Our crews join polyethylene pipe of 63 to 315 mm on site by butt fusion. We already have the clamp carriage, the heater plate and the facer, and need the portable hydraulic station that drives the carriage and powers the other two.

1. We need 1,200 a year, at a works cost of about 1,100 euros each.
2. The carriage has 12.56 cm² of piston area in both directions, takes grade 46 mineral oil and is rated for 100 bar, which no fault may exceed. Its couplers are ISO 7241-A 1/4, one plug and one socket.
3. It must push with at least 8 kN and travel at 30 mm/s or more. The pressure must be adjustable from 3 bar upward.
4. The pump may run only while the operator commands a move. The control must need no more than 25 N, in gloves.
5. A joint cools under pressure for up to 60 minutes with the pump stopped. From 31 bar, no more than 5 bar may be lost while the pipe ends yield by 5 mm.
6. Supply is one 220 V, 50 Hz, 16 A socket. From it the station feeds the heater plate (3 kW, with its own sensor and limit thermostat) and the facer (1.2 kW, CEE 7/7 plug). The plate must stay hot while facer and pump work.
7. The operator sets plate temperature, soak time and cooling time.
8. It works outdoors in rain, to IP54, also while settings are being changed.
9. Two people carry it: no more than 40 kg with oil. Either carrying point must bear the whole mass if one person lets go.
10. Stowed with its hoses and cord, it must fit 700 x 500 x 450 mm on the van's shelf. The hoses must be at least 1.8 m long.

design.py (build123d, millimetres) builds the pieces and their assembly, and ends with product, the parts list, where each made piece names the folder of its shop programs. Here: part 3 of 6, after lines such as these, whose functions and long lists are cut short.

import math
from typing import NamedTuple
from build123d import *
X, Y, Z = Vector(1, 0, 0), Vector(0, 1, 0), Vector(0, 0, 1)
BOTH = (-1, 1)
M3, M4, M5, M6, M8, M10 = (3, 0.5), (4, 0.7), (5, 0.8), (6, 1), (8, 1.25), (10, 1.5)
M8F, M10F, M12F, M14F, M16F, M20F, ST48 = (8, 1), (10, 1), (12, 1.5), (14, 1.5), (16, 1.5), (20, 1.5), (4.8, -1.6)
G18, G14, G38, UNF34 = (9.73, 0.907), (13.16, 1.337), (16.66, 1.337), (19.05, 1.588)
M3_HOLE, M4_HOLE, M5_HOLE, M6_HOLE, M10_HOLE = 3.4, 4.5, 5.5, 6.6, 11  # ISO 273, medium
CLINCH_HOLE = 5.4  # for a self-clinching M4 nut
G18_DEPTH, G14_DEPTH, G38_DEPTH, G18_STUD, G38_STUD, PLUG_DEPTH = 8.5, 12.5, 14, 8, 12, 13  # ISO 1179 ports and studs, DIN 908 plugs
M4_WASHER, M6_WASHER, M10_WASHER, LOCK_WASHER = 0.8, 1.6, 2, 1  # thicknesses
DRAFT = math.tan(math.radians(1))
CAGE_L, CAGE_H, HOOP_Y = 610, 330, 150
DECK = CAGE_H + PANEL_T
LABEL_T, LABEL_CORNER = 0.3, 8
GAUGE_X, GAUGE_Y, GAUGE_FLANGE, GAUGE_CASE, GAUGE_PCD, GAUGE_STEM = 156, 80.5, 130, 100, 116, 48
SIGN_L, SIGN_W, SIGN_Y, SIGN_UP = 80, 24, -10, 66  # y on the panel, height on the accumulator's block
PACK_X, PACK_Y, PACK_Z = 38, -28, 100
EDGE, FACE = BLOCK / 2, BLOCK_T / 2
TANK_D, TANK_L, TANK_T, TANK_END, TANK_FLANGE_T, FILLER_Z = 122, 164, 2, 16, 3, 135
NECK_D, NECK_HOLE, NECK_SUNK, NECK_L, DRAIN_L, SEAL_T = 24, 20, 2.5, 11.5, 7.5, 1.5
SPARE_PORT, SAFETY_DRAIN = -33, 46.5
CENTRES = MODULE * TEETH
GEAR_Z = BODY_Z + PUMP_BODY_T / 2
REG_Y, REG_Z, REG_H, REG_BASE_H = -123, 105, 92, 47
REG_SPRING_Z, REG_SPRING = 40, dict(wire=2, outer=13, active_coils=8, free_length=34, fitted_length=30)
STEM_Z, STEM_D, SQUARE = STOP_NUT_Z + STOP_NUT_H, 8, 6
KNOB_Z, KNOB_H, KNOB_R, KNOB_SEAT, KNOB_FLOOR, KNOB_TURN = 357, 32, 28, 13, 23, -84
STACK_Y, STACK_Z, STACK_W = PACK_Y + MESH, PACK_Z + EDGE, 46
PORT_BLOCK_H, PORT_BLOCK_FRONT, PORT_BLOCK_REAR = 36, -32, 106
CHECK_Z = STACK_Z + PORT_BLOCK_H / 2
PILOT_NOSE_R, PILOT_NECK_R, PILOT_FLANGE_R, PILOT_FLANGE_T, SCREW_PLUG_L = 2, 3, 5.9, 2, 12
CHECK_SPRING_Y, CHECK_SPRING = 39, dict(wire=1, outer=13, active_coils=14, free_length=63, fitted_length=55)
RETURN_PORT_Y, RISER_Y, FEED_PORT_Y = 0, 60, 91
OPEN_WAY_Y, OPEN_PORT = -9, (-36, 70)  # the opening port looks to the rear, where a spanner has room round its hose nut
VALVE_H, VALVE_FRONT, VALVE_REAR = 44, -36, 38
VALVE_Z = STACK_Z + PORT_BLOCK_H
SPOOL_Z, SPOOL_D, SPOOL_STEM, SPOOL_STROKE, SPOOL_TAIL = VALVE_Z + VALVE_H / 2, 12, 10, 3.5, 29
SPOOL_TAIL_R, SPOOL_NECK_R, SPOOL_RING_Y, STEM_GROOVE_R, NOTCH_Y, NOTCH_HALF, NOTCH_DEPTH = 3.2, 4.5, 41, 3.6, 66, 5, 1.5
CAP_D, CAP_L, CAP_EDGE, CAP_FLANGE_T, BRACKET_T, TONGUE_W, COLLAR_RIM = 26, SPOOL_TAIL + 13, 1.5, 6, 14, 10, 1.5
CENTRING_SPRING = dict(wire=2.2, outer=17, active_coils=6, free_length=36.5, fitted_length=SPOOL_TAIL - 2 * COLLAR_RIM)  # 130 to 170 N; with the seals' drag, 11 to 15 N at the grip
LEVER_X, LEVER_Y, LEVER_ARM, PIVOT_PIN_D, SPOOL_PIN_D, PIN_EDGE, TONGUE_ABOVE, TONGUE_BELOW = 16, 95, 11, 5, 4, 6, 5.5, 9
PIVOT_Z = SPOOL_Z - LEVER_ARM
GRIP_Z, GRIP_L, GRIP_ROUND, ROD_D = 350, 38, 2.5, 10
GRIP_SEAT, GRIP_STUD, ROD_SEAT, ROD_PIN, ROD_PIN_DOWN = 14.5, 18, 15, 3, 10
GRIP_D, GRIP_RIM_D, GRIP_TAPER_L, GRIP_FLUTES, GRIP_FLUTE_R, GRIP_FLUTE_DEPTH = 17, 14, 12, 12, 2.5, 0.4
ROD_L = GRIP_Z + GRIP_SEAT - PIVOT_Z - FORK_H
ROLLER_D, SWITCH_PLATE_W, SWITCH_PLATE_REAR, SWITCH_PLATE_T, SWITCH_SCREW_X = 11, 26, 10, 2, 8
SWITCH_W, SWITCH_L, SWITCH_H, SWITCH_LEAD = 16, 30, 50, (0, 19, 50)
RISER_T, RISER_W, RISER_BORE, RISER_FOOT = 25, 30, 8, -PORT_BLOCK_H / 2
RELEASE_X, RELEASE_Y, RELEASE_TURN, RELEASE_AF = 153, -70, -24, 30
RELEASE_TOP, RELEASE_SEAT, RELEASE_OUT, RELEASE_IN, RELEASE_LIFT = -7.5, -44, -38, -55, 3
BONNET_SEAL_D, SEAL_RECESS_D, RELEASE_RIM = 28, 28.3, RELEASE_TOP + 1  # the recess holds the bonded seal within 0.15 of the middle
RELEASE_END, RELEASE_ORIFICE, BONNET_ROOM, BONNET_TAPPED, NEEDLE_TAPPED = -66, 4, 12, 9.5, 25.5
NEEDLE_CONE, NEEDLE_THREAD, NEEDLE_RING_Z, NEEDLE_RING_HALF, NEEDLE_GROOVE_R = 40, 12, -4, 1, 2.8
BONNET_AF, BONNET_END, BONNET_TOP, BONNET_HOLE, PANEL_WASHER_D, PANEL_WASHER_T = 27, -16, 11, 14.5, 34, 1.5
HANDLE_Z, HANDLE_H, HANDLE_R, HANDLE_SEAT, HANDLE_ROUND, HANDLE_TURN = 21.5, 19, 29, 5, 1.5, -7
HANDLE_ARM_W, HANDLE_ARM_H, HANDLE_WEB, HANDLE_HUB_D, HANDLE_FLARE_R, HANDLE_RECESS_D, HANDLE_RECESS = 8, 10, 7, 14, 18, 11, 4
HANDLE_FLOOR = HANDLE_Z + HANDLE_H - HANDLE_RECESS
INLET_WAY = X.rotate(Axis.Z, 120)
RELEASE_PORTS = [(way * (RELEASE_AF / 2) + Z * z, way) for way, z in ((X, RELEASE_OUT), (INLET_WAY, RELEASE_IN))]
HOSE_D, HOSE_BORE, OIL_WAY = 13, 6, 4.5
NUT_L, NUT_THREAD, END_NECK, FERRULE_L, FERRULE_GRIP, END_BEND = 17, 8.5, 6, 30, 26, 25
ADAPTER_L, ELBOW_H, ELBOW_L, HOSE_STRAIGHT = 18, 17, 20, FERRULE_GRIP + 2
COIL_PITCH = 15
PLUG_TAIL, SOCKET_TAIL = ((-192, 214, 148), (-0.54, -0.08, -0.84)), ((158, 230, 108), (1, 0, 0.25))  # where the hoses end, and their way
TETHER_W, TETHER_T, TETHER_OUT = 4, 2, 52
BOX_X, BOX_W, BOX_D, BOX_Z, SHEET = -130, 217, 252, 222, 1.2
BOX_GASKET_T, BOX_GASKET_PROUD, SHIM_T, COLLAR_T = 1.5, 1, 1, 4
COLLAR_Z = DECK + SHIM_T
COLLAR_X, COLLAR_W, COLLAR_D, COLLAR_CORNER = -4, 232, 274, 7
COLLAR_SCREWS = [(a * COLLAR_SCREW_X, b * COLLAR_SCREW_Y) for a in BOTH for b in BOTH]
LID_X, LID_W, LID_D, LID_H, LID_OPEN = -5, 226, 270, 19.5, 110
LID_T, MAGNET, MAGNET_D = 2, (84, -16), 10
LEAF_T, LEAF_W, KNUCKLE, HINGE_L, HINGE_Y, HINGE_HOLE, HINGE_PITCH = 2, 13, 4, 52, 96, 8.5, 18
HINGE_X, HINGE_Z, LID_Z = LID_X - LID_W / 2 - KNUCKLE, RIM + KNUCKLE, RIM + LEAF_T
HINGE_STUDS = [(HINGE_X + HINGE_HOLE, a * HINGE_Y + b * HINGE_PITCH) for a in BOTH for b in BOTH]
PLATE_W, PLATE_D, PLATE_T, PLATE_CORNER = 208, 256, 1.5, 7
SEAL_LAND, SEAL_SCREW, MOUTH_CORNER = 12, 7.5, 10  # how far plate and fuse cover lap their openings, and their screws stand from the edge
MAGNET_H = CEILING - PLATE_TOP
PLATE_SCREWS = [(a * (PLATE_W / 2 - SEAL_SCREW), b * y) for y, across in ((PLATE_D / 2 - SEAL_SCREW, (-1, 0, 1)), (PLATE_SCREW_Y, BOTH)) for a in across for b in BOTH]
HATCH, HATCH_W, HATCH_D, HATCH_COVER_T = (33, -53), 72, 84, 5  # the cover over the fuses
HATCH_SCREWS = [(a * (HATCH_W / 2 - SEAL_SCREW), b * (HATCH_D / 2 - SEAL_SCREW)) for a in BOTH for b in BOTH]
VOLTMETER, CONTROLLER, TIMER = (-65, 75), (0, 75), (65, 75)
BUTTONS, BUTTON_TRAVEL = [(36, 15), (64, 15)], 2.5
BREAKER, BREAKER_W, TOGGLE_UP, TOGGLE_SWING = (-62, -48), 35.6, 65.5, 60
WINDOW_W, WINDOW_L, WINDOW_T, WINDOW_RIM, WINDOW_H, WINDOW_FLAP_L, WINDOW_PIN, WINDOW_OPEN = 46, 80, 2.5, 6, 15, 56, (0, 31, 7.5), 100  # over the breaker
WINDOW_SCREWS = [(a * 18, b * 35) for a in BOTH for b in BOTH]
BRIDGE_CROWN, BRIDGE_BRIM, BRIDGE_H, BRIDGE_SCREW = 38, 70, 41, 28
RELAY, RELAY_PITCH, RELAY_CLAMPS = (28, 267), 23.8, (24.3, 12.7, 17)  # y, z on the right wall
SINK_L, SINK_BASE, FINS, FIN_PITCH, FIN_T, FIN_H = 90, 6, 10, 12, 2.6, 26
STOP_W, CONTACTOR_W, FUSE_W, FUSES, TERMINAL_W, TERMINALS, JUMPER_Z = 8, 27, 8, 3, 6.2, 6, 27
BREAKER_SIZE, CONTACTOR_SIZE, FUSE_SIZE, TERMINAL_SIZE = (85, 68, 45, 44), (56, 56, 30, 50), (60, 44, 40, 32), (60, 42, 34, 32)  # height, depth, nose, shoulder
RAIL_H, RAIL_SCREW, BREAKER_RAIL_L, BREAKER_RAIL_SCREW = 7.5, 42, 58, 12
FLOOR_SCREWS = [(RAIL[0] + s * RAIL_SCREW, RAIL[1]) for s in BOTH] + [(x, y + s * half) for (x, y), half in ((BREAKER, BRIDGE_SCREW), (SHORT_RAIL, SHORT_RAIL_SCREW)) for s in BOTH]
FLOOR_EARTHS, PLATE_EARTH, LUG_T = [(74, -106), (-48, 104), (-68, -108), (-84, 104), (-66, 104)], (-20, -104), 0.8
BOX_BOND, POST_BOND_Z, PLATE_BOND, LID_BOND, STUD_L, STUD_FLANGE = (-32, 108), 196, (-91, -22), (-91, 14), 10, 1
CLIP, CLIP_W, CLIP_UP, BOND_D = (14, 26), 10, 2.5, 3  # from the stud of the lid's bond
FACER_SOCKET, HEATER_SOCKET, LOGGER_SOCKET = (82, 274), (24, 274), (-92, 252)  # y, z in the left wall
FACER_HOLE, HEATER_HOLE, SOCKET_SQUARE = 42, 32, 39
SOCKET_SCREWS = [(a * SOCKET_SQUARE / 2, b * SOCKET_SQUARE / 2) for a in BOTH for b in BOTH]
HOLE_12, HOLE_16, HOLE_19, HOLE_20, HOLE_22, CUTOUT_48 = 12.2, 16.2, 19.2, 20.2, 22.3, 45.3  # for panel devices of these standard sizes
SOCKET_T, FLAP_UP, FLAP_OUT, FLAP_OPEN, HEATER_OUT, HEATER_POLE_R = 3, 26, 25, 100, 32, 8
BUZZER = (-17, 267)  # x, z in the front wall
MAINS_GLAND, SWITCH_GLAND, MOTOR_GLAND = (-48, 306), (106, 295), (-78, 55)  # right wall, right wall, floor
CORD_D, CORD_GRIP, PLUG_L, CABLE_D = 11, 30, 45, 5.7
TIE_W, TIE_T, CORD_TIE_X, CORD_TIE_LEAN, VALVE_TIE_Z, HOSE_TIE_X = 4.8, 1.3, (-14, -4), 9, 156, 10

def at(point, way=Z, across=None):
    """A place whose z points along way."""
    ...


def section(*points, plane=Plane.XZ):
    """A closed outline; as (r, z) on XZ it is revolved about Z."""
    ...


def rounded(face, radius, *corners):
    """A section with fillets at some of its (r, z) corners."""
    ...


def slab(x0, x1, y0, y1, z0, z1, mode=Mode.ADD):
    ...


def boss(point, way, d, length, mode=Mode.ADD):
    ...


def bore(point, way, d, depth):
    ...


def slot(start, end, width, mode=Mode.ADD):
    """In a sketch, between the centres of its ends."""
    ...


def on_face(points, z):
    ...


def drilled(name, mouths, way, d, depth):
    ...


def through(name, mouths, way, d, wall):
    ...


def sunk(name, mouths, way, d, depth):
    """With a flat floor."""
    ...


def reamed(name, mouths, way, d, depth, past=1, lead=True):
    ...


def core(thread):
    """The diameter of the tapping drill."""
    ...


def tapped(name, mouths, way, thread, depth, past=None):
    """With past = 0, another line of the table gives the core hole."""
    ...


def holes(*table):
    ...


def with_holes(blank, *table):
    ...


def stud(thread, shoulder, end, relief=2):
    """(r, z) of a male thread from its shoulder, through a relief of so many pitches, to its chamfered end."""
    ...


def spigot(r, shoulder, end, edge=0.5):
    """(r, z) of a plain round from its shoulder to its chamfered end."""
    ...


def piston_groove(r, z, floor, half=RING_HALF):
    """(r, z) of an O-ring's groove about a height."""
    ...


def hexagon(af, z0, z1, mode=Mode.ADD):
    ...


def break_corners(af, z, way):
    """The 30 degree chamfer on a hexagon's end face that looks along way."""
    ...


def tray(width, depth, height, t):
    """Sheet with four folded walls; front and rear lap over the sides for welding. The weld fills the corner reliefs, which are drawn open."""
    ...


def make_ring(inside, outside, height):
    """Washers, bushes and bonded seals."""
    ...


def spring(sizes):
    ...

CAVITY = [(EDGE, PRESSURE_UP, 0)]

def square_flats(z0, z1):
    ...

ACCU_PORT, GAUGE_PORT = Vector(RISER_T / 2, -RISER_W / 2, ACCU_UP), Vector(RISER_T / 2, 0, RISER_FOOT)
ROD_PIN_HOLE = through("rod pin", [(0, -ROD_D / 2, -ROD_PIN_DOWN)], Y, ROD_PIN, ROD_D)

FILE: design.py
def make_lever_rod():
    """It enters the fork at its full section, and is pinned below the bending."""
    with BuildPart() as part:
        revolve(section(*spigot(ROD_D / 2 - 0.02, 0, -ROD_SEAT)[::-1], (ROD_D / 2, 0), (ROD_D / 2, ROD_L), *stud(M8, ROD_L, ROD_L + GRIP_STUD, 1.5)), Axis.Z)
        holes(ROD_PIN_HOLE)
    return part.part


GRIP_THREAD = (GRIP_SEAT, GRIP_L - 3.5)


def make_lever_grip():
    """Screws down onto the rod's shoulder, on a moulded thread. The flutes run out at the top of the taper."""
    r, rod = GRIP_D / 2, ROD_D / 2 + 0.05
    waist, floor = r - DRAFT * (GRIP_L - GRIP_TAPER_L), GRIP_RIM_D / 2 - GRIP_FLUTE_DEPTH
    with BuildPart() as part:
        revolve(section((0, 0), (GRIP_RIM_D / 2, 0), (waist, GRIP_TAPER_L), (r, GRIP_L), (0, GRIP_L)), Axis.Z)
        fillet(part.edges().sort_by(Axis.Z)[-1], GRIP_ROUND)
        with PolarLocations(floor + GRIP_FLUTE_R, GRIP_FLUTES, 180 / GRIP_FLUTES), Locations(Rot(0, math.degrees(math.atan2(waist - floor, GRIP_TAPER_L)), 0)):
            Cylinder(GRIP_FLUTE_R, 3 * GRIP_TAPER_L, mode=Mode.SUBTRACT)
        revolve(section((0, 0), (rod + DRAFT * GRIP_SEAT, 0), (rod, GRIP_SEAT), (0, GRIP_SEAT)), Axis.Z, mode=Mode.SUBTRACT)
        bore((0, 0, 0), Z, M8[0], GRIP_THREAD[1])
    return part.part


def make_switch_plate():
    """Origin under the switch's bush."""
    screws = VALVE_REAR + BRACKET_T / 2 - NOTCH_Y
    front = screws - BRACKET_T / 2
    with BuildPart() as part:
        with BuildSketch():
            with Locations((0, (front + SWITCH_PLATE_REAR) / 2)):
                RectangleRounded(SWITCH_PLATE_W, SWITCH_PLATE_REAR - front, 3)
            Circle(HOLE_12 / 2, mode=Mode.SUBTRACT)
            with Locations(*[(s * SWITCH_SCREW_X, screws) for s in BOTH]):
                Circle(M4_HOLE / 2, mode=Mode.SUBTRACT)
        extrude(amount=SWITCH_PLATE_T)
    return part.part


def make_motor_switch():
    """Sealed limit switch with an M12x1 panel bush; z = 0 is the plate's underside. Its two nuts set it to close at half the spool's stroke."""
    with BuildPart() as part:
        with BuildSketch(Plane.XY.offset(10)):
            RectangleRounded(SWITCH_W, SWITCH_L, 2)
        extrude(amount=SWITCH_H)
        boss((0, 0, -3.5), Z, 12, 14)
        hexagon(14, SWITCH_PLATE_T, SWITCH_PLATE_T + 3)
        boss(SWITCH_LEAD, -Y, 10, 5)  # the cable is moulded in
        bore((0, 0, -3.5), Z, 8.05, 18)
    return part.part


def make_switch_plunger():
    """Origin on the roller's axis."""
    with BuildPart() as part:
        boss((-1.9, 0, 0), X, ROLLER_D, 3.8)
        boss((0, 0, -2), Z, 8, 22)
    return part.part


# ---------------------------------------------------------------- release valve

RELEASE_BORE = [
    sunk("room of the bonnet", [Z * RELEASE_TOP], -Z, core(M20F), BONNET_ROOM),
    sunk("room of the needle", [Z * RELEASE_TOP], -Z, core(M10F), RELEASE_TOP - RELEASE_SEAT),
    reamed("seat", [Z * RELEASE_SEAT], -Z, RELEASE_ORIFICE, 4, RELEASE_SEAT - RELEASE_IN - 4.5, lead=False),
    tapped("bonnet thread", [Z * RELEASE_TOP], -Z, M20F, BONNET_TAPPED, 0),
    tapped("needle thread", [Z * RELEASE_TOP], -Z, M10F, NEEDLE_TAPPED, 0),
]
RELEASE_PORT_HOLES = [*[tapped("G1/8 port", [mouth], -way, G18, G18_DEPTH, 1.5) for mouth, way in RELEASE_PORTS],
                      drilled("inlet", [RELEASE_PORTS[1][0]], -INLET_WAY, OIL_WAY, RELEASE_AF / 2 + 2)]
SEAL_RECESS = [(SEAL_RECESS_D / 2 + 0.2, RELEASE_RIM), (SEAL_RECESS_D / 2, RELEASE_RIM - 0.2), (SEAL_RECESS_D / 2, RELEASE_TOP)]
BONNET_BORE = reamed("guide of the stem", [Z * BONNET_END], Z, STEM_D, BONNET_TOP - BONNET_END + 1)


def make_release_body():
    with BuildPart() as part:
        hexagon(RELEASE_AF, RELEASE_END, RELEASE_RIM)
        break_corners(RELEASE_AF, RELEASE_END, -1)
        break_corners(RELEASE_AF, RELEASE_RIM, 1)
        revolve(section((0, RELEASE_RIM), *SEAL_RECESS, (0, RELEASE_TOP)), Axis.Z, mode=Mode.SUBTRACT)
        holes(*RELEASE_BORE, *RELEASE_PORT_HOLES)
    return part.part


def make_release_bonnet():
    shoulder = RELEASE_TOP + SEAL_T
    with BuildPart() as part:
        hexagon(BONNET_AF, shoulder, 0)
        break_corners(BONNET_AF, 0, 1)
        revolve(section(*stud(M14F, 0, BONNET_TOP, 0), (0, 0)), Axis.Z)
        revolve(section(*stud(M20F, shoulder, BONNET_END), (0, shoulder)), Axis.Z)
        holes(BONNET_BORE)
    return part.part


NEEDLE_SHOULDER, NEEDLE_TOP = BONNET_END - RELEASE_LIFT, HANDLE_FLOOR + M4_WASHER + 4
NEEDLE_SQUARE = (HANDLE_Z + HANDLE_SEAT, HANDLE_FLOOR - 1)
NEEDLE_TIP = [(RELEASE_ORIFICE / 2 + z * math.tan(math.radians(NEEDLE_CONE / 2)), RELEASE_SEAT + z) for z in (-2.5, 3)]


def make_release_needle():
    """The thread's shoulder stops under the bonnet."""
    r, start = STEM_D / 2 - 0.03, NEEDLE_SHOULDER - NEEDLE_THREAD
    (_, tip), (neck, _) = NEEDLE_TIP
    with BuildPart() as part:
        revolve(section((0, tip), *NEEDLE_TIP, (neck, start), (r, start), *piston_groove(r, NEEDLE_RING_Z, NEEDLE_GROOVE_R, NEEDLE_RING_HALF), (r, NEEDLE_SQUARE[1] - 1),
                        (r - 0.5, NEEDLE_SQUARE[1]), *stud(M4, NEEDLE_SQUARE[1], NEEDLE_TOP, 0)), Axis.Z)
        revolve(section(*stud(M10F, NEEDLE_SHOULDER, start, 0), (0, NEEDLE_SHOULDER)), Axis.Z)
        square_flats(*NEEDLE_SQUARE)
    return part.part


HANDLE_HOLES = [sunk("recess of the nut", [Z * HANDLE_H], -Z, HANDLE_RECESS_D, HANDLE_RECESS), through("pilot of the square", [Z * HANDLE_H], -Z, SQUARE + 0.2, HANDLE_H - HANDLE_SEAT),
                sunk("room of the stem", [Z * 0], Z, STEM_D + 1, HANDLE_SEAT)]
HANDLE_SQUARE = SQUARE + 0.05


def cast_cross_handle():
    hub, arm, pin = HANDLE_HUB_D / 2, HANDLE_H - HANDLE_ARM_H, (SQUARE / 2 - 0.9, HANDLE_H - HANDLE_RECESS)
    with BuildPart() as part:
        for z, inset in ((0, 2.1 * DRAFT * HANDLE_H), (HANDLE_H, 0)):
            with BuildSketch(Plane.XY.offset(z)) as cross:
                for angle in (0, 90):
                    RectangleRounded(2 * (HANDLE_R - inset), HANDLE_ARM_W - 2 * inset, 2.5 - inset, rotation=angle)
                fillet(cross.vertices().sort_by_distance((0, 0, 0))[:4], HANDLE_WEB + inset)
        loft()
        fillet(part.edges().group_by(Axis.Z)[-1], HANDLE_ROUND)
        with BuildSketch(Plane.XZ):  # the hub flares into the arms
            with BuildLine():
                TangentArc((HANDLE_FLARE_R, arm), (hub, 0), tangent=(-1, 0))
                Polyline((HANDLE_FLARE_R, arm), (HANDLE_R + 1, arm), (HANDLE_R + 1, 0), (hub, 0))
            make_face()
        revolve(axis=Axis.Z, mode=Mode.SUBTRACT)
        revolve(rounded(section((0, 0), (SQUARE / 2 - 0.3, 0), pin, (0, pin[1])), 1.8, pin), Axis.Z, mode=Mode.SUBTRACT)  # cored for the square
    return part.part


def make_cross_handle():
    with BuildPart() as part:
        add(cast_cross_handle())
        holes(*HANDLE_HOLES)
        Box(HANDLE_SQUARE, HANDLE_SQUARE, 2 * HANDLE_H, mode=Mode.SUBTRACT)
    return part.part


def make_panel_washer():
    return make_ring(BONNET_HOLE, PANEL_WASHER_D, PANEL_WASHER_T)


def make_regulator_spring():
    return spring(REG_SPRING)


def make_check_spring():
    return spring(CHECK_SPRING)


def make_centring_spring():
    return spring(CENTRING_SPRING)


# ---------------------------------------------------------------- fittings and hoses

def make_adapter(thread, stud, af):
    """From an ISO 228 port to an M14x1.5 hose nut; z = 0 is the port's face."""
    with BuildPart() as part:
        hexagon(af, 0, 6)
        boss((0, 0, -stud), Z, thread[0], stud)
        boss((0, 0, 0), Z, M14F[0], ADAPTER_L)
        bore((0, 0, -stud), Z, OIL_WAY, stud + ADAPTER_L)
    return part.part


def make_elbow():
    """G1/8 adjustable stud; the M14x1.5 leg points along +x."""
    with BuildPart() as part:
        boss((0, 0, -G18_STUD), Z, G18[0], G18_STUD + ELBOW_H)
        hexagon(14, 0, 5)
        slab(-7.5, 7.5, -7.5, 7.5, ELBOW_H - 9, ELBOW_H + 7.5)
        boss((0, 0, ELBOW_H), X, M14F[0], ELBOW_L)
        bore((0, 0, -G18_STUD), Z, OIL_WAY, G18_STUD + ELBOW_H + 3)
        bore((0, 0, ELBOW_H), X, OIL_WAY - 0.1, ELBOW_L)
    return part.part


def ferrule_place(angle):
    """The ferrule's closed end, seen from the rim of the swivel nut."""
    if not angle:
        return Pos(0, 0, NUT_L + END_NECK)
    return Pos(END_BEND, 0, NUT_L + END_NECK) * Rot(0, angle, 0) * Pos(-END_BEND, 0, END_NECK)


def hose_seat(angle):
    return ferrule_place(angle) * Pos(0, 0, FERRULE_L - FERRULE_GRIP)


def make_hose_end(angle):
    """Swivel nut, a neck bent toward +x, and the crimped ferrule."""
    ferrule = Plane(ferrule_place(angle))
    with BuildPart() as part:
        hexagon(17, 0, NUT_L)
        break_corners(17, NUT_L, 1)
        boss((0, 0, NUT_L), Z, 9, END_NECK)
        boss(ferrule.origin, ferrule.z_dir, 18, FERRULE_L)
        if angle:
            boss(ferrule.origin, -ferrule.z_dir, 9, END_NECK)
            with BuildSketch(Plane.XY.offset(NUT_L + END_NECK)):
                Circle(4.5)
                Circle(OIL_WAY / 2, mode=Mode.SUBTRACT)
            revolve(axis=Axis((END_BEND, 0, NUT_L + END_NECK), Y), revolution_arc=angle)
        bore((0, 0, 0), Z, M14F[0], NUT_THREAD)
        bore((0, 0, 0), Z, OIL_WAY, NUT_L + END_NECK)
        mouth = ferrule.origin + ferrule.z_dir * FERRULE_L
        bore(mouth, -ferrule.z_dir, OIL_WAY, FERRULE_L + END_NECK)
        bore(mouth, -ferrule.z_dir, HOSE_D, FERRULE_GRIP)
    return part.part


def line_path(start, way, end, straight):
    """Leaves both places straight along their z, and runs from point to point in pairs of tangent arcs. An Axis is a point with its heading."""
    a, b = Plane(start), Plane(end)
    way = [Axis(a.origin + a.z_dir * straight, a.z_dir), *way, Axis(b.origin + b.z_dir * straight, -b.z_dir)]
    points = [p.position if isinstance(p, Axis) else Vector(p) for p in way]
    pulls = [(q - p) / (q - p).length ** 2 for p, q in zip(points, points[1:])]
    tangents = [p.direction if isinstance(p, Axis) else (pulls[k - 1] + pulls[k]).normalized() for k, p in enumerate(way)]
    edges = [Edge.make_line(a.origin, points[0])]
    for p, q, s, t in zip(points, points[1:], tangents, tangents[1:]):
        chord, along = (q - p).length ** 2, (q - p).dot(s + t)
        reach = chord / (along + math.sqrt(along ** 2 + 2 * (1 - s.dot(t)) * chord))
        first, second = p + s * reach, q - t * reach
        middle = (first + second) / 2
        edges += [Edge.make_tangent_arc(p, s, middle), Edge.make_tangent_arc(middle, second - first, q)]
    return Wire(edges + [Edge.make_line(points[-1], b.origin)])


def make_line(start, way, end, d, straight, inside=0):
    """A hose or cord."""
    with BuildPart() as part:
        with BuildSketch(Plane(start)):
            Circle(d / 2)
            if inside:
                Circle(inside / 2, mode=Mode.SUBTRACT)
        sweep(path=line_path(start, way, end, straight))
    return part.part


def make_hose(name):
    return make_line(*HOSES[name], HOSE_D, HOSE_STRAIGHT, HOSE_BORE)


def coil(y, half, lean, heights):
    """A hose wound round both straps in ovals, from the top toward -x. Each end bend starts and ends at the lean."""
    sin, cos, crown = math.sin(math.radians(lean)), math.cos(math.radians(lean)), math.tan(math.radians(lean / 2))
    way = []
    for k, (a, b) in enumerate(zip(heights, heights[1:])):
        side, r = math.copysign(1, b - a), (abs(b - a) / 2 - half * crown) / (cos - (1 - sin) * crown)
        way += [Axis((side * (half - r * (1 - sin)), y + COIL_PITCH * k / 2, (a + b) / 2 + s * side * r * cos), (-s * side * cos, 0, side * sin)) for s in BOTH]
    return way


def make_coupler_plug():
    """ISO 7241-A 1/4, its valve shut; z = 0 is the end of its M14x1.5 stud."""
    with BuildPart() as part:
        hexagon(19, 11, 23)
        revolve(section((0, 0), (7, 0), (7, 23), (5.9, 24), (5.9, 27), (4.9, 28), (4.9, 30), (5.9, 31), (5.9, 37), (5, 38), (1.5, 38), (1.5, 40), (0, 40)), Axis.Z)
        bore((0, 0, 0), Z, OIL_WAY, 30)
    return part.part


def make_coupler_socket():
    """ISO 7241-A 1/4, its valve shut."""
    with BuildPart() as part:
        hexagon(19, 11, 25)
        revolve(section((0, 0), (7, 0), (7, 25), (12, 25), (13, 26), (13, 33), (12, 35), (12, 42), (13, 44), (13, 51), (12, 52), (5.95, 52), (5.95, 37), (0, 37)), Axis.Z)
        bore((0, 0, 0), Z, OIL_WAY, 30)
    return part.part


def dust_cover(outline, top, eye_r, eye_z):
    """Its strap loops from the top to an eye that is stretched over the coupler."""
    eye, tip = (eye_r + TETHER_T, eye_z + TETHER_T / 2), (6, top - TETHER_T)
    with BuildPart() as part:
        revolve(section(*outline), Axis.Z)
        with Locations(Z * eye_z):
            add(make_ring(2 * eye_r, 2 * (eye_r + TETHER_W), TETHER_T))
        with BuildSketch(Plane.XZ):
            SlotArc(Edge.make_three_point_arc(eye, (TETHER_OUT, (eye_z + top) / 2), tip), TETHER_T)
        extrude(amount=TETHER_W / 2, both=True)
    return part.part


def make_dust_cap():
    top = 56
    return dust_cover([(5.73, 25), (13, 25), (13, 28), (12, 29), (12, top - 6), (9, top), (0, top), (0, top - 5), (5.73, top - 5)], top, 10.6, 8.75)


def make_dust_plug():
    top = 62
    return dust_cover([(0, 40), (6.12, 40), (6.12, 52), (13, 52), (13, top - 2), (11, top), (0, top)], top, 12.6, 22)


# ---------------------------------------------------------------- electrical box

def make_box():
    with BuildPart() as part:
        add(tray(BOX_W, BOX_D, COLLAR_Z - BOX_Z, SHEET))
        with BuildSketch(Plane((-BOX_W / 2, 0, -BOX_Z), Y, X)):
            for place, d in ((FACER_SOCKET, FACER_HOLE), (HEATER_SOCKET, HEATER_HOLE), (LOGGER_SOCKET, HOLE_16)):
                with Locations(place):
                    Circle(d / 2)
            with Locations(FACER_SOCKET, HEATER_SOCKET), Locations(*SOCKET_SCREWS):
                Circle(M3_HOLE / 2)
        extrude(amount=SHEET, mode=Mode.SUBTRACT)
        for (y, z), d in ((MAINS_GLAND, HOLE_20), (SWITCH_GLAND, HOLE_12), *(((RELAY[0], RELAY[1] + s * RELAY_PITCH), M4_HOLE) for s in BOTH)):
            bore((BOX_W / 2, y, z - BOX_Z), -X, d, SHEET)
        bore((BUZZER[0], -BOX_D / 2, BUZZER[1] - BOX_Z), Y, HOLE_22, SHEET)
        with BuildSketch():
            with Locations(*FLOOR_SCREWS):
                Circle(M4_HOLE / 2)
            with Locations(MOTOR_GLAND):
                Circle(HOLE_12 / 2)
            with Locations(*FLOOR_EARTHS):
                Circle(M5[0] / 2)
        extrude(amount=SHEET, mode=Mode.SUBTRACT)
    return part.part

COLLAR_HOLES = [tapped("panel and plate screws", on_face(COLLAR_SCREWS + PLATE_SCREWS, COLLAR_T), -Z, M4, COLLAR_T + 2),
                through("hinge studs", on_face(HINGE_STUDS, COLLAR_T), -Z, M3_HOLE, COLLAR_T)]


def sealed_opening(width, depth):
    """In a sketch: the opening under a sealed cover of that size."""
    RectangleRounded(width - 2 * SEAL_LAND, depth - 2 * SEAL_LAND, MOUTH_CORNER, mode=Mode.SUBTRACT)


def collar_blank():
    with BuildPart() as part:
        with BuildSketch():
            with Locations((COLLAR_X, 0)):
                RectangleRounded(COLLAR_W, COLLAR_D, COLLAR_CORNER)
            sealed_opening(PLATE_W, PLATE_D)
        extrude(amount=COLLAR_T)
    return part.part


def make_box_collar():
    return with_holes(collar_blank(), *COLLAR_HOLES)


def make_box_gasket():
    """Foam between collar and panel. The screws clamp through shims in its notches, which leave it two thirds of its thickness."""
    with BuildPart() as part:
        with BuildSketch():
            with Locations((COLLAR_X, 0)):
                RectangleRounded(COLLAR_W, COLLAR_D + 2 * BOX_GASKET_PROUD, COLLAR_CORNER)
            RectangleRounded(BOX_W + 1, BOX_D + 1, 1, mode=Mode.SUBTRACT)
            for x, y in COLLAR_SCREWS:
                slot((x, y), (x, 0), 2 * M4[0], Mode.SUBTRACT)
            for x, y in HINGE_STUDS:
                slot((x, y), (0, y), 2 * M3[0], Mode.SUBTRACT)
        extrude(amount=BOX_GASKET_T)
    return part.part


def cover_gasket(width, depth, screws):
    """Foam that seals outside the screws. They clamp through shims in its notches, which leave it two thirds of its thickness."""
    inner_x, inner_y = (size / 2 - 2 * SEAL_LAND for size in (width, depth))
    with BuildPart() as part:
        with BuildSketch():
            RectangleRounded(width, depth, PLATE_CORNER)
            sealed_opening(width, depth)
            for x, y in screws:
                slot((x, y), (max(-inner_x, min(x, inner_x)), max(-inner_y, min(y, inner_y))), 2 * M4[0], Mode.SUBTRACT)
        extrude(amount=BOX_GASKET_T)
    return part.part


def make_plate_gasket():
    return cover_gasket(PLATE_W, PLATE_D, PLATE_SCREWS)


def make_hatch_gasket():
    return cover_gasket(HATCH_W, HATCH_D, HATCH_SCREWS)


LID_HOLES = through("hinge studs", [(-LID_W / 2, y, LID_Z + LID_H - HINGE_Z - HINGE_HOLE) for _, y in HINGE_STUDS], X, M3_HOLE, LID_T)


def folded_lid():
    """Drawn lying on its top."""
    return tray(LID_W, LID_D, LID_H, LID_T)


def make_lid():
    return with_holes(folded_lid(), LID_HOLES)


BASE_STUDS, LEAF_STUDS = ([Vector(x, s * HINGE_PITCH, z) for s in BOTH] for x, z in ((HINGE_HOLE, -KNUCKLE), (KNUCKLE, HINGE_HOLE)))
BASE_STUD_L, LEAF_STUD_L = 12, 7


def make_hinge_base():
    """The pin is Y. The heels under its knuckles stop the other leaf when the lid stands open."""
    with BuildPart() as part:
        slab(0, LEAF_W, -HINGE_L / 2, HINGE_L / 2, -KNUCKLE, LEAF_T - KNUCKLE)
        boss((0, -HINGE_L / 2, 0), Y, 2 * KNUCKLE - 0.2, HINGE_L)
        with Locations(Rot(0, -LID_OPEN, 0) * Pos(-1, 0, 3)):
            Box(2, HINGE_L, 4.6)
        bore((0, -HINGE_L / 4 - 0.1, 0), Y, 3 * KNUCKLE, HINGE_L / 2 + 0.2)
        boss((0, -HINGE_L / 2, 0), Y, 3, HINGE_L)
        for root in BASE_STUDS:
            boss(root, -Z, M3[0], BASE_STUD_L)
    return part.part


def make_hinge_leaf():
    with BuildPart() as part:
        slab(0, KNUCKLE, -HINGE_L / 2, HINGE_L / 2, 0, LEAF_W)
        fillet(part.edges().filter_by(Axis.Y).group_by(Axis.Z)[-1].sort_by(Axis.X)[0], 2.5)
        for s in BOTH:
            bore((0, s * HINGE_L / 4, 0), Y * s, 2 * KNUCKLE + 0.4, HINGE_L)
        boss((0, -HINGE_L / 4, 0), Y, 2 * KNUCKLE - 0.2, HINGE_L / 2)
        bore((0, -HINGE_L / 2, 0), Y, 3.06, HINGE_L)
        for root in LEAF_STUDS:
            boss(root, X, M3[0], LEAF_STUD_L)
    return part.part


def make_lid_magnet():
    """The lid rests on it. With the lid's weight, a finger lifts 10 N at the free edge."""
    with BuildPart() as part:
        boss((0, 0, 0), Z, MAGNET_D, MAGNET_H)
        bore((0, 0, 0), Z, M4[0], 7)
    return part.part


def make_instrument_plate():
    """Three meter 48 cutouts, two buttons, the breaker's window and the fuses' hatch. It lies above the collar, so rain runs off its edges."""
    with BuildPart() as part:
        with BuildSketch():
            RectangleRounded(PLATE_W, PLATE_D, PLATE_CORNER)
            with Locations(VOLTMETER, CONTROLLER, TIMER):
                Rectangle(CUTOUT_48, CUTOUT_48, mode=Mode.SUBTRACT)
            with Locations(BREAKER):
                Rectangle(BREAKER_W + 1, BREAKER_SIZE[2] + 1, mode=Mode.SUBTRACT)
                with Locations(*WINDOW_SCREWS):
                    Circle(M3_HOLE / 2, mode=Mode.SUBTRACT)
            with Locations(HATCH):
                sealed_opening(HATCH_W, HATCH_D)
                with Locations(*HATCH_SCREWS):
                    Circle(CLINCH_HOLE / 2, mode=Mode.SUBTRACT)
            for places, d in ((BUTTONS, HOLE_19), (PLATE_SCREWS + [MAGNET], M4_HOLE), ([PLATE_EARTH], M5[0])):
                with Locations(*places):
                    Circle(d / 2, mode=Mode.SUBTRACT)
        extrude(amount=PLATE_T)
    return part.part


def make_fuse_cover():
    """It comes off with a screwdriver, while the wired plate stays in place."""
    with BuildPart() as part:
        with BuildSketch():
            RectangleRounded(HATCH_W, HATCH_D, PLATE_CORNER)
            with Locations(*HATCH_SCREWS):
                Circle(M4_HOLE / 2, mode=Mode.SUBTRACT)
        extrude(amount=HATCH_COVER_T)
    return part.part


def hat_section(crown, brim, height, t):
    """A top hat on YZ that stands on its brim; every bend has a radius of t."""
    a, b = crown / 2, crown / 2 - t
    with BuildSketch() as hat:
        Polygon((-brim / 2, 0), (-b, 0), (-b, height - t), (b, height - t), (b, 0), (brim / 2, 0), (brim / 2, t), (a, t), (a, height), (-a, height), (-a, t), (-brim / 2, t), align=None)
        for x, y, r in ((b, 0, 2 * t), (a, height, 2 * t), (a, t, t), (b, height - t, t)):
            fillet([hat.vertices().sort_by_distance((s * x, y))[0] for s in BOTH], r)
    return Plane.YZ * hat.sketch


def make_breaker_bridge():
    with BuildPart() as part:
        extrude(hat_section(BRIDGE_CROWN, BRIDGE_BRIM, BRIDGE_H, PLATE_T), BREAKER_RAIL_L / 2, both=True)
        for s in BOTH:
            bore((0, s * BRIDGE_SCREW, 0), Z, M4_HOLE, PLATE_T)
            bore((s * BREAKER_RAIL_SCREW, 0, BRIDGE_H), -Z, M4_HOLE, PLATE_T)
    return part.part


SINK_W = (FINS - 1) * FIN_PITCH + FIN_T
FIN_CORNERS = [(k * FIN_PITCH + y - SINK_W / 2, SINK_BASE + z) for k in range(FINS) for y, z in ((0, 0), (0, FIN_H), (FIN_T, FIN_H), (FIN_T, 0))]
SINK_SECTION = [(-SINK_W / 2, 0), *FIN_CORNERS[1:-1], (SINK_W / 2, 0)]
SINK_HOLES = tapped("relay screws", [X * (s * RELAY_PITCH) for s in BOTH], Z, M4, SINK_BASE + 2)


def make_heat_sink():
    """Outside the wall behind the relay, its fins upright, on thermal paste. At 2.1 K/W, the relay's 16 W warm its base by under 40 K."""
    with BuildPart() as part:
        extrude(section(*SINK_SECTION, plane=Plane.YZ), SINK_L / 2, both=True)
        holes(SINK_HOLES)
    return part.part


# ---------------------------------------------------------------- bought electrics

def make_rail(length, screw):
    """35 x 7.5 top-hat rail along X."""
    with BuildPart() as part:
        extrude(Pos(0, 0, RAIL_H) * Rot(180, 0, 0) * hat_section(27, 35, RAIL_H, 1), length / 2, both=True)
        for s in BOTH:
            bore((s * screw, 0, 0), Z, M4_HOLE, 1)
    return part.part


def make_rail_device(width, height, depth, nose, shoulder, poles=1):
    """z = 0 is the rail's face; the wires go in from +y and -y."""
    with BuildPart() as part:
        slab(-width / 2, width / 2, -height / 2, height / 2, -5.5, shoulder)
        slab(-width / 2, width / 2, -nose / 2, nose / 2, 0, depth)
        slab(-width, width, -16, 16, -5.5, 0, Mode.SUBTRACT)
        slab(-width, width, -17.5, 17.5, -1, 0, Mode.SUBTRACT)
        if poles:
            with Locations((0, 0, 0.55 * shoulder)), GridLocations(width / poles, height, poles, 2):
                Box(0.6 * width / poles, 16, 8, mode=Mode.SUBTRACT)
    return part.part


def make_terminal():
    with BuildPart() as part:
        add(make_rail_device(TERMINAL_W, *TERMINAL_SIZE))
        slab(-TERMINAL_W, TERMINAL_W, -1.5, 1.5, JUMPER_Z, JUMPER_Z + 20, Mode.SUBTRACT)
    return part.part


def make_jumper():
    """Joins three terminals."""
    with BuildPart() as part:
        slab(0.8 - 1.5 * TERMINAL_W, 1.5 * TERMINAL_W - 0.8, -1.5, 1.5, JUMPER_Z, JUMPER_Z + 15)
    return part.part


def make_breaker():
    with BuildPart() as part:
        add(make_rail_device(BREAKER_W, *BREAKER_SIZE, 2))
        slab(-14.1, 14.1, -7, 7, TOGGLE_UP - 7, 70, Mode.SUBTRACT)
        bore((-16, 0, TOGGLE_UP), X, 2.05, 32)
        boss((9, 15, 68), Z, 7, 1.5)  # test button
    return part.part


def make_breaker_toggle():
    """Drawn switched off."""
    with BuildPart() as part:
        boss((-14, 0, 0), X, 12, 28)
        boss((-15.9, 0, 0), X, 2, 31.8)
        with Locations(Rot(TOGGLE_SWING / 2, 0, 0) * Pos(0, 0, 8)):
            Box(28, 4, 10)
    return part.part


def make_breaker_window():
    """Flange and seals as one."""
    with BuildPart() as part:
        for length, height in ((WINDOW_L, WINDOW_T), (WINDOW_FLAP_L, WINDOW_RIM)):
            with BuildSketch():
                RectangleRounded(WINDOW_W, length, 4)
                Rectangle(BREAKER_W + 1, BREAKER_SIZE[2] + 1, mode=Mode.SUBTRACT)
            extrude(amount=height)
        for x, y in WINDOW_SCREWS:
            bore((x, y, 0), Z, M3_HOLE, WINDOW_T)
        with Locations(WINDOW_PIN):
            for s in BOTH:
                slab(s * 8.1, s * 12, -2.5, 2.5, -6, 2.5)
            boss(X * -12, X, 2, 24)
    return part.part


def make_window_flap():
    """It arches over the breaker's toggle."""
    with BuildPart() as part:
        with BuildSketch(Plane.XY.offset(WINDOW_RIM)):
            RectangleRounded(WINDOW_W, WINDOW_FLAP_L, 4)
        extrude(amount=WINDOW_H - WINDOW_RIM)
        fillet(part.edges().group_by(Axis.Z)[-1], 3)
        offset(amount=-1.6, openings=part.faces().sort_by(Axis.Z)[0])
        slab(-10, 10, -WINDOW_FLAP_L / 2 - 6, 1 - WINDOW_FLAP_L / 2, WINDOW_H - 5, WINDOW_H - 3)  # finger tab
        with Locations(WINDOW_PIN):
            slab(-8, 8, -4, 0, -1, 2)
            boss(X * -8, X, 5, 16)
            bore(X * -8, X, 2.06, 16)
    return part.part


def make_relay():
    with BuildPart() as part:
        slab(-30, 30, -22.5, 22.5, 0, 23)
        fillet(part.edges().filter_by(Axis.Z), 2)
        for s in BOTH:
            slab(s * (RELAY_PITCH - 5), s * 31, -5, 5, 3, 23, Mode.SUBTRACT)
            bore((s * RELAY_PITCH, 0, 0), Z, M4_HOLE, 3)
        with Locations((0, 0, 19)), GridLocations(53, 25.4, 2, 2):
            Box(17, 11, 10, mode=Mode.SUBTRACT)
        with Locations((0, 0, 15)), GridLocations(48.6, 25.4, 2, 2):
            Cylinder(3.5, 4)
    return part.part


def make_panel_meter(depth, keys):
    """A 48 x 48 instrument; z = 0 is the plate's face."""
    with BuildPart() as part:
        slab(-24, 24, -24, 24, 0, 11)
        chamfer(part.edges().group_by(Axis.Z)[-1], 1.5)
        slab(-20.5, 20.5, -9, 21.5, 10.4, 11, Mode.SUBTRACT)
        slab(-22.2, 22.2, -22.2, 22.2, -depth, 0)
        if keys:
            with Locations((0, -17, 11)), GridLocations(10, 0, keys, 1):
                Box(8, 5, 1.2)
    return part.part


def make_meter_clamp():
    with BuildPart() as part:
        slab(-23.9, 23.9, -23.9, 23.9, -10, 0)
        slab(-22.2, 22.2, -22.2, 22.2, -10, 0, Mode.SUBTRACT)
    return part.part


def make_button_body():
    with BuildPart() as part:
        revolve(section((0, -30), (8.5, -30), (8.5, -16), (9.5, -16), (9.5, 0), (11, 0), (11, 1), (10, 2), (7.3, 2), (7.3, -4 - BUTTON_TRAVEL), (0, -4 - BUTTON_TRAVEL)), Axis.Z)
        with Locations((0, 0, -33.5)), GridLocations(9.5, 0, 2, 1):
            Box(0.5, 2.8, 7)
    return part.part


def make_button_cap():
    with BuildPart() as part:
        revolve(section((0, -4), (7.25, -4), (7.25, 4.3), (6.5, 5), (0, 5)), Axis.Z)
    return part.part


def make_buzzer():
    with BuildPart() as part:
        revolve(section((0, -36), (10, -36), (10, -14), (11, -14), (11, 0), (13.5, 0), (13.5, 2), (12, 3.5), (0, 3.5)), Axis.Z)
        with Locations((0, 0, 3.5)), PolarLocations(7, 6):
            Box(5, 1.5, 2, mode=Mode.SUBTRACT)
    return part.part


def socket_flange(thickness):
    """Flange and gasket as one."""
    with BuildPart() as part:
        with BuildSketch():
            RectangleRounded(50, 50, 4)
            with Locations(*SOCKET_SCREWS):
                Circle(M3_HOLE / 2, mode=Mode.SUBTRACT)
        extrude(amount=thickness)
    return part.part


def make_facer_socket():
    """CEE 7/3 panel socket; y is up, where the flap hangs."""
    with BuildPart() as part:
        add(socket_flange(SOCKET_T))
        revolve(section((0, -17), (20.5, -17), (20.5, 0), (22.5, 0), (22.5, FLAP_OUT - 3), (19.4, FLAP_OUT - 3), (19.4, FLAP_OUT - 20.5), (0, FLAP_OUT - 20.5)), Axis.Z)
        for s in BOTH:
            bore((s * 9.5, 0, FLAP_OUT - 20), -Z, 5.5, 21)
            slab(s * 8.1, s * 12, 21, FLAP_UP + 3, 0, FLAP_OUT + 2.5)
        boss((-12, FLAP_UP, FLAP_OUT), X, 2, 24)
    return part.part


def make_socket_flap():
    """Its pin is X."""
    with BuildPart() as part:
        boss((0, -FLAP_UP, -3), Z, 45, 4)
        chamfer(part.edges().sort_by(Axis.Z)[-1], 1.5)
        slab(-8, 8, -2 * FLAP_UP - 3, 0, -2, 1)
        boss((-8, 0, 0), X, 5, 16)
        bore((-8, 0, 0), X, 2.06, 16)
    return part.part


def make_heater_socket():
    """Seven poles: earth in the middle, live, neutral, the plate's sensor and its limit thermostat."""
    face = HEATER_OUT - 3
    with BuildPart() as part:
        add(socket_flange(SOCKET_T))
        revolve(section((0, -16), (15.5, -16), (15.5, 0), (18, 0), (18, HEATER_OUT - 1), (17, HEATER_OUT), (15.5, HEATER_OUT), (15.5, 10), (13.5, 10), (13.5, face), (0, face)), Axis.Z)
        with Locations((0, 0, face)), PolarLocations(HEATER_POLE_R, 6):
            Cylinder(1.75, 30, mode=Mode.SUBTRACT)
        bore((0, 0, face), -Z, 3.5, 15)
    return part.part


def make_logger_socket():
    """GX16; z = 0 is the wall's inner face."""
    with BuildPart() as part:
        revolve(section((0, -7.5), (8, -7.5), (8, -2.5), (9.5, -2.5), (9.5, 0), (8, 0), (8, 11.5), (6.6, 11.5), (6.6, 1), (0, 1)), Axis.Z)
        with Locations((0, 0, -1.5)), PolarLocations(3.8, 4, 45):
            Cylinder(0.75, 21)
    return part.part


def make_gland(thread, af, height, cable):
    with BuildPart() as part:
        revolve(section((0, -7), (thread[0] / 2, -7), (thread[0] / 2, 0), (0.48 * af, 0), (0.48 * af, 0.8 * height), (cable / 2 + 1.5, height), (0, height)), Axis.Z)
        hexagon(af, 1, 5.5)
        hexagon(af, 6.5, 0.64 * height)
        bore((0, 0, -7), Z, cable, height + 7)
    return part.part


def make_wire_clip():
    """Self-adhesive; the wire runs along X."""
    with BuildPart() as part:
        slab(-CLIP_W / 2, CLIP_W / 2, -CLIP_W, CLIP_W, 0, 0.8)
        boss((-3, 0, CLIP_UP), X, BOND_D + 1.8, 6)
        bore((-CLIP_W, 0, CLIP_UP), X, BOND_D, 2 * CLIP_W)
    return part.part


def make_mains_plug():
    """CEE 7/7, angled; the cord leaves along +x, the pins point to -z."""
    with BuildPart() as part:
        for z, back, grow in ((-9, -17, 2), (2, -13, 1), (8, -7, -2)):
            with BuildSketch(Plane.XY.offset(z)) as grip:
                Polygon((back, -9 - grow), (0, -14 - grow), (26, -8 - grow), (26, 8 + grow), (0, 14 + grow), (back, 9 + grow), align=None)
                fillet(grip.vertices(), 3)
        loft(ruled=True)
        with Locations(*[Pos(13, s * 12.5, -3) * Rot(0, 0, -s * 13) for s in BOTH]):  # finger pads
            Box(19, 1.4, 6, mode=Mode.SUBTRACT)
        for x, side in ((24, 19), (PLUG_L, 18)):  # sleeve
            with BuildSketch(Plane.YZ.offset(x)):
                RectangleRounded(side - 2, side, 3)
        loft()
        with Locations((PLUG_L - 10.5, 0, 0)):  # its slots, staggered from side to side
            with Locations(Rot(90, 0, 0)), GridLocations(3.6, 19, 5, 2):
                Box(1.6, 6, 20, mode=Mode.SUBTRACT)
            with GridLocations(3.6, 19, 4, 2):
                Box(1.6, 6, 9, mode=Mode.SUBTRACT)
        revolve(section((0, -8), (18.5, -8), (18.5, -10), (17.8, -10), (17.8, -26), (16.5, -27.5), (0, -27.5)), Axis.Z)
        with Locations((0, 0, -20)), GridLocations(15.5, 36, 2, 2):  # flats beside the guide ribs
            Box(12, 4, 20, mode=Mode.SUBTRACT)
        for s in BOTH:
            slab(s * 16.2, s * 20, -2.5, 2.5, -28, -10, Mode.SUBTRACT)  # earth contacts
            boss((0, s * 9.5, -27), -Z, 4.8, 19.5)
        fillet(part.edges().group_by(Axis.Z)[0], 2)
        bore((PLUG_L, 0, 0), -X, CORD_D, CORD_GRIP - 1)
    return part.part


def make_tie(corners, r, head, tail_way, tail):
    """A strap drawn round corners at a distance r, its head at one of them."""
    with BuildPart() as part:
        core = section(*corners, plane=Plane.XY)
        with BuildSketch():
            offset(core, r + TIE_T, mode=Mode.ADD)
            offset(core, r, mode=Mode.SUBTRACT)
        extrude(amount=TIE_W / 2, both=True)
        with Locations(Pos(*corners[head]) * Rot(0, 0, tail_way)):
            with Locations((r + 3, 0)):
                Box(5.6, 6, 7.9)
            with Locations((r + 3 + tail / 2, 0)):
                Box(tail, TIE_T, TIE_W)
    return part.part


# ---------------------------------------------------------------- standard parts

def shank(d, length):
    revolve(section((0, -length), (0.39 * d, -length), (d / 2, 0.12 * d - length), (d / 2, 0), (0, 0)), Axis.Z)


def make_cap_screw(d, length):
    """ISO 4762"""
    head, key = {4: (7, 3), 5: (8.5, 4), 6: (10, 5), 10: (16, 8)}[d]
    with BuildPart() as part:
        boss((0, 0, 0), Z, head, d)
        chamfer(part.edges().sort_by(Axis.Z)[-1], d / 10)
        hexagon(key, 0.45 * d, d, Mode.SUBTRACT)
        shank(d, length)
    return part.part


def cross_recess(top, length, width, depth):
    with Locations((0, 0, top)):
        Box(length, width, 2 * depth, mode=Mode.SUBTRACT)
        Box(width, length, 2 * depth, mode=Mode.SUBTRACT)


def make_pan_screw(d, length):
    """ISO 7045"""
    head, height = {3: (5.6, 2.4), 4: (8, 3.1)}[d]
    with BuildPart() as part:
        boss((0, 0, 0), Z, head, height)
        fillet(part.edges().sort_by(Axis.Z)[-1], 0.55 * height)
        cross_recess(height, 0.55 * head, 0.2 * d, height / 2)
        shank(d, length)
    return part.part


def make_truss_screw():
    """Tapping screw ST4.8 x 13 with a low, wide head."""
    r = ST48[0] / 2
    with BuildPart() as part:
        with BuildSketch(Plane.XZ):
            with BuildLine():
                Polyline((0, 2.8), (0, -13), (0.5, -13), (r, -9), (r, 0), (5.5, 0), (5.5, 0.5))
                TangentArc((0, 2.8), (5.5, 0.5), tangent=(1, 0))
            make_face()
        revolve(axis=Axis.Z)
        cross_recess(2.8, 5, 1, 2.2)
    return part.part


def make_nut(d, af, height):
    with BuildPart() as part:
        hexagon(af, 0, height)
        break_corners(af, 0, -1)
        break_corners(af, height, 1)
        bore((0, 0, 0), Z, d, height)
    return part.part


def make_dome_nut():
    """DIN 1587 M4"""
    with BuildPart() as part:
        boss((0, 0, 0), Z, 6.6, 8)
        fillet(part.edges().sort_by(Axis.Z)[-1], 3.2)
        hexagon(7, 0, 3.2)
        bore((0, 0, 0), Z, M4[0], 4.8)
    return part.part


def make_lock_nut(d):
    """ISO 10511 and 7040"""
    af, body, height = {3: (5.5, 2.4, 4), 4: (7, 3.2, 5), 5: (8, 4.7, 6.2)}[d]
    with BuildPart() as part:
        add(make_nut(d, af, body))
        revolve(section((d / 2, body), (0.47 * af, body), (0.4 * af, height), (d / 2, height)), Axis.Z)
    return part.part


def make_clinch_nut():
    with BuildPart() as part:
        boss((0, 0, 0), Z, 7.9, 2)
        boss((0, 0, 0), -Z, CLINCH_HOLE, 0.9)
        bore((0, 0, 2), -Z, M4[0], 3)
    return part.part


def make_weld_stud():
    """ISO 13918 PT"""
    with BuildPart() as part:
        add(make_pin(M5[0], STUD_L))
        boss((0, 0, 0), Z, 6.5, STUD_FLANGE)
    return part.part


def make_shim(d):
    """DIN 988"""
    return make_ring(d + 0.1, 2 * d, SHIM_T)


def make_pin(d, length):
    with BuildPart() as part:
        boss((0, 0, 0), Z, d, length)
        chamfer(part.edges().sort_by(Axis.Z)[-1], d / 10)
    return part.part


def make_o_ring(inside, cord):
    with BuildPart() as part:
        Torus((inside + cord) / 2, cord / 2)
    return part.part


def make_screw_plug():
    """DIN 908 M14x1.5"""
    with BuildPart() as part:
        boss((0, 0, 0), Z, 19, 3)
        shank(M14F[0], SCREW_PLUG_L)
        hexagon(6, -4, 3, Mode.SUBTRACT)
    return part.part


def make_set_screw(d, length):
    """ISO 4026, and the DIN 906 plug."""
    with BuildPart() as part:
        shank(d, length)
        hexagon(d / 2, -d / 2, 0, Mode.SUBTRACT)
    return part.part


# ---------------------------------------------------------------- places of the modules

def up(z):
    return Pos(0, 0, z)


FLIP = Rot(180, 0, 0)
PACK = at((PACK_X, PACK_Y, PACK_Z), X, Y)
MOTOR, TANK, SAFETY = PACK * up(-FACE), PACK * up(FACE), PACK * at(CAVITY[0], X, Z)
FILLER, DRAIN = (TANK * at((0, s * TANK_D / 2, FILLER_Z), Y * s) for s in (1, -1))
GEARS = [PACK * Pos(x, 0, GEAR_Z) for x in (0, CENTRES)]
REGULATOR = Pos(PACK_X, REG_Y, REG_Z)
SPINDLE = REGULATOR * Rot(0, 0, KNOB_TURN)
KNOB = SPINDLE * up(KNOB_Z - REG_Z)
STACK = Pos(PACK_X, STACK_Y, 0)
CHECK, SPOOL = STACK * at((0, 0, CHECK_Z), Y, X), STACK * at((0, 0, SPOOL_Z), Y, X)
SPRING_CAP, SPOOL_END = SPOOL * up(VALVE_FRONT) * FLIP, SPOOL * up(VALVE_FRONT - SPOOL_TAIL)
LEVER, SWITCH = STACK * Pos(0, LEVER_Y, PIVOT_Z), STACK * Pos(0, NOTCH_Y, VALVE_Z + VALVE_H)
RISER = STACK * Pos(STACK_W / 2, RISER_Y, CHECK_Z)
ACCUMULATOR = RISER * at(ACCU_PORT, -Y, X)
SIGNS = [Pos(RELEASE_X, SIGN_Y, DECK + LABEL_T), RISER * at((RISER_T, 0, SIGN_UP), X, Z)]
GAUGE = Pos(GAUGE_X, GAUGE_Y, DECK)
RELEASE, NEEDLE = (Pos(RELEASE_X, RELEASE_Y, CAGE_H) * Rot(0, 0, turn) for turn in (RELEASE_TURN, HANDLE_TURN))
PLUGGED = [PACK * at((SPARE_PORT, EDGE, 0), Y), DRAIN * up(DRAIN_L), CHECK * up(PORT_BLOCK_FRONT) * FLIP]

# Ports: z out of the face, x the way that the elbow or the hose end turns
ADAPTERS = [*(RELEASE * at(mouth, way, -Z) for mouth, way in RELEASE_PORTS), STACK * at((STACK_W / 2, RETURN_PORT_Y, CHECK_Z), X, (0, -5, -1)), STACK * at((*OPEN_PORT, CHECK_Z), Y, X),
            RISER * at(GAUGE_PORT, -Z, Y)]
ELBOW = STACK * at((STACK_W / 2, FEED_PORT_Y, CHECK_Z), X, -Z)
CLOSING_PORT = STACK * at((0, PORT_BLOCK_REAR, CHECK_Z), Y, (-2, 0, 1))
OUTLET_NUT, INLET_NUT, RETURN_NUT, OPENING_NUT, GAUGE_NUT, CLOSING_NUT = (port * up(ADAPTER_L - NUT_THREAD) for port in ADAPTERS + [CLOSING_PORT])
FEED_NUT = ELBOW * at((ELBOW_L - NUT_THREAD, 0, ELBOW_H), X, Z)
STEM_NUT = GAUGE * up(NUT_THREAD - GAUGE_STEM) * FLIP
PLUG_NUT, SOCKET_NUT = (at(point, way, Vector(way).cross(-Y) * way[0]) * up(NUT_L + END_NECK + FERRULE_L) * FLIP for point, way in (PLUG_TAIL, SOCKET_TAIL))
COUPLER_PLUG, COUPLER_SOCKET = (nut * up(NUT_THREAD) * FLIP for nut in (PLUG_NUT, SOCKET_NUT))
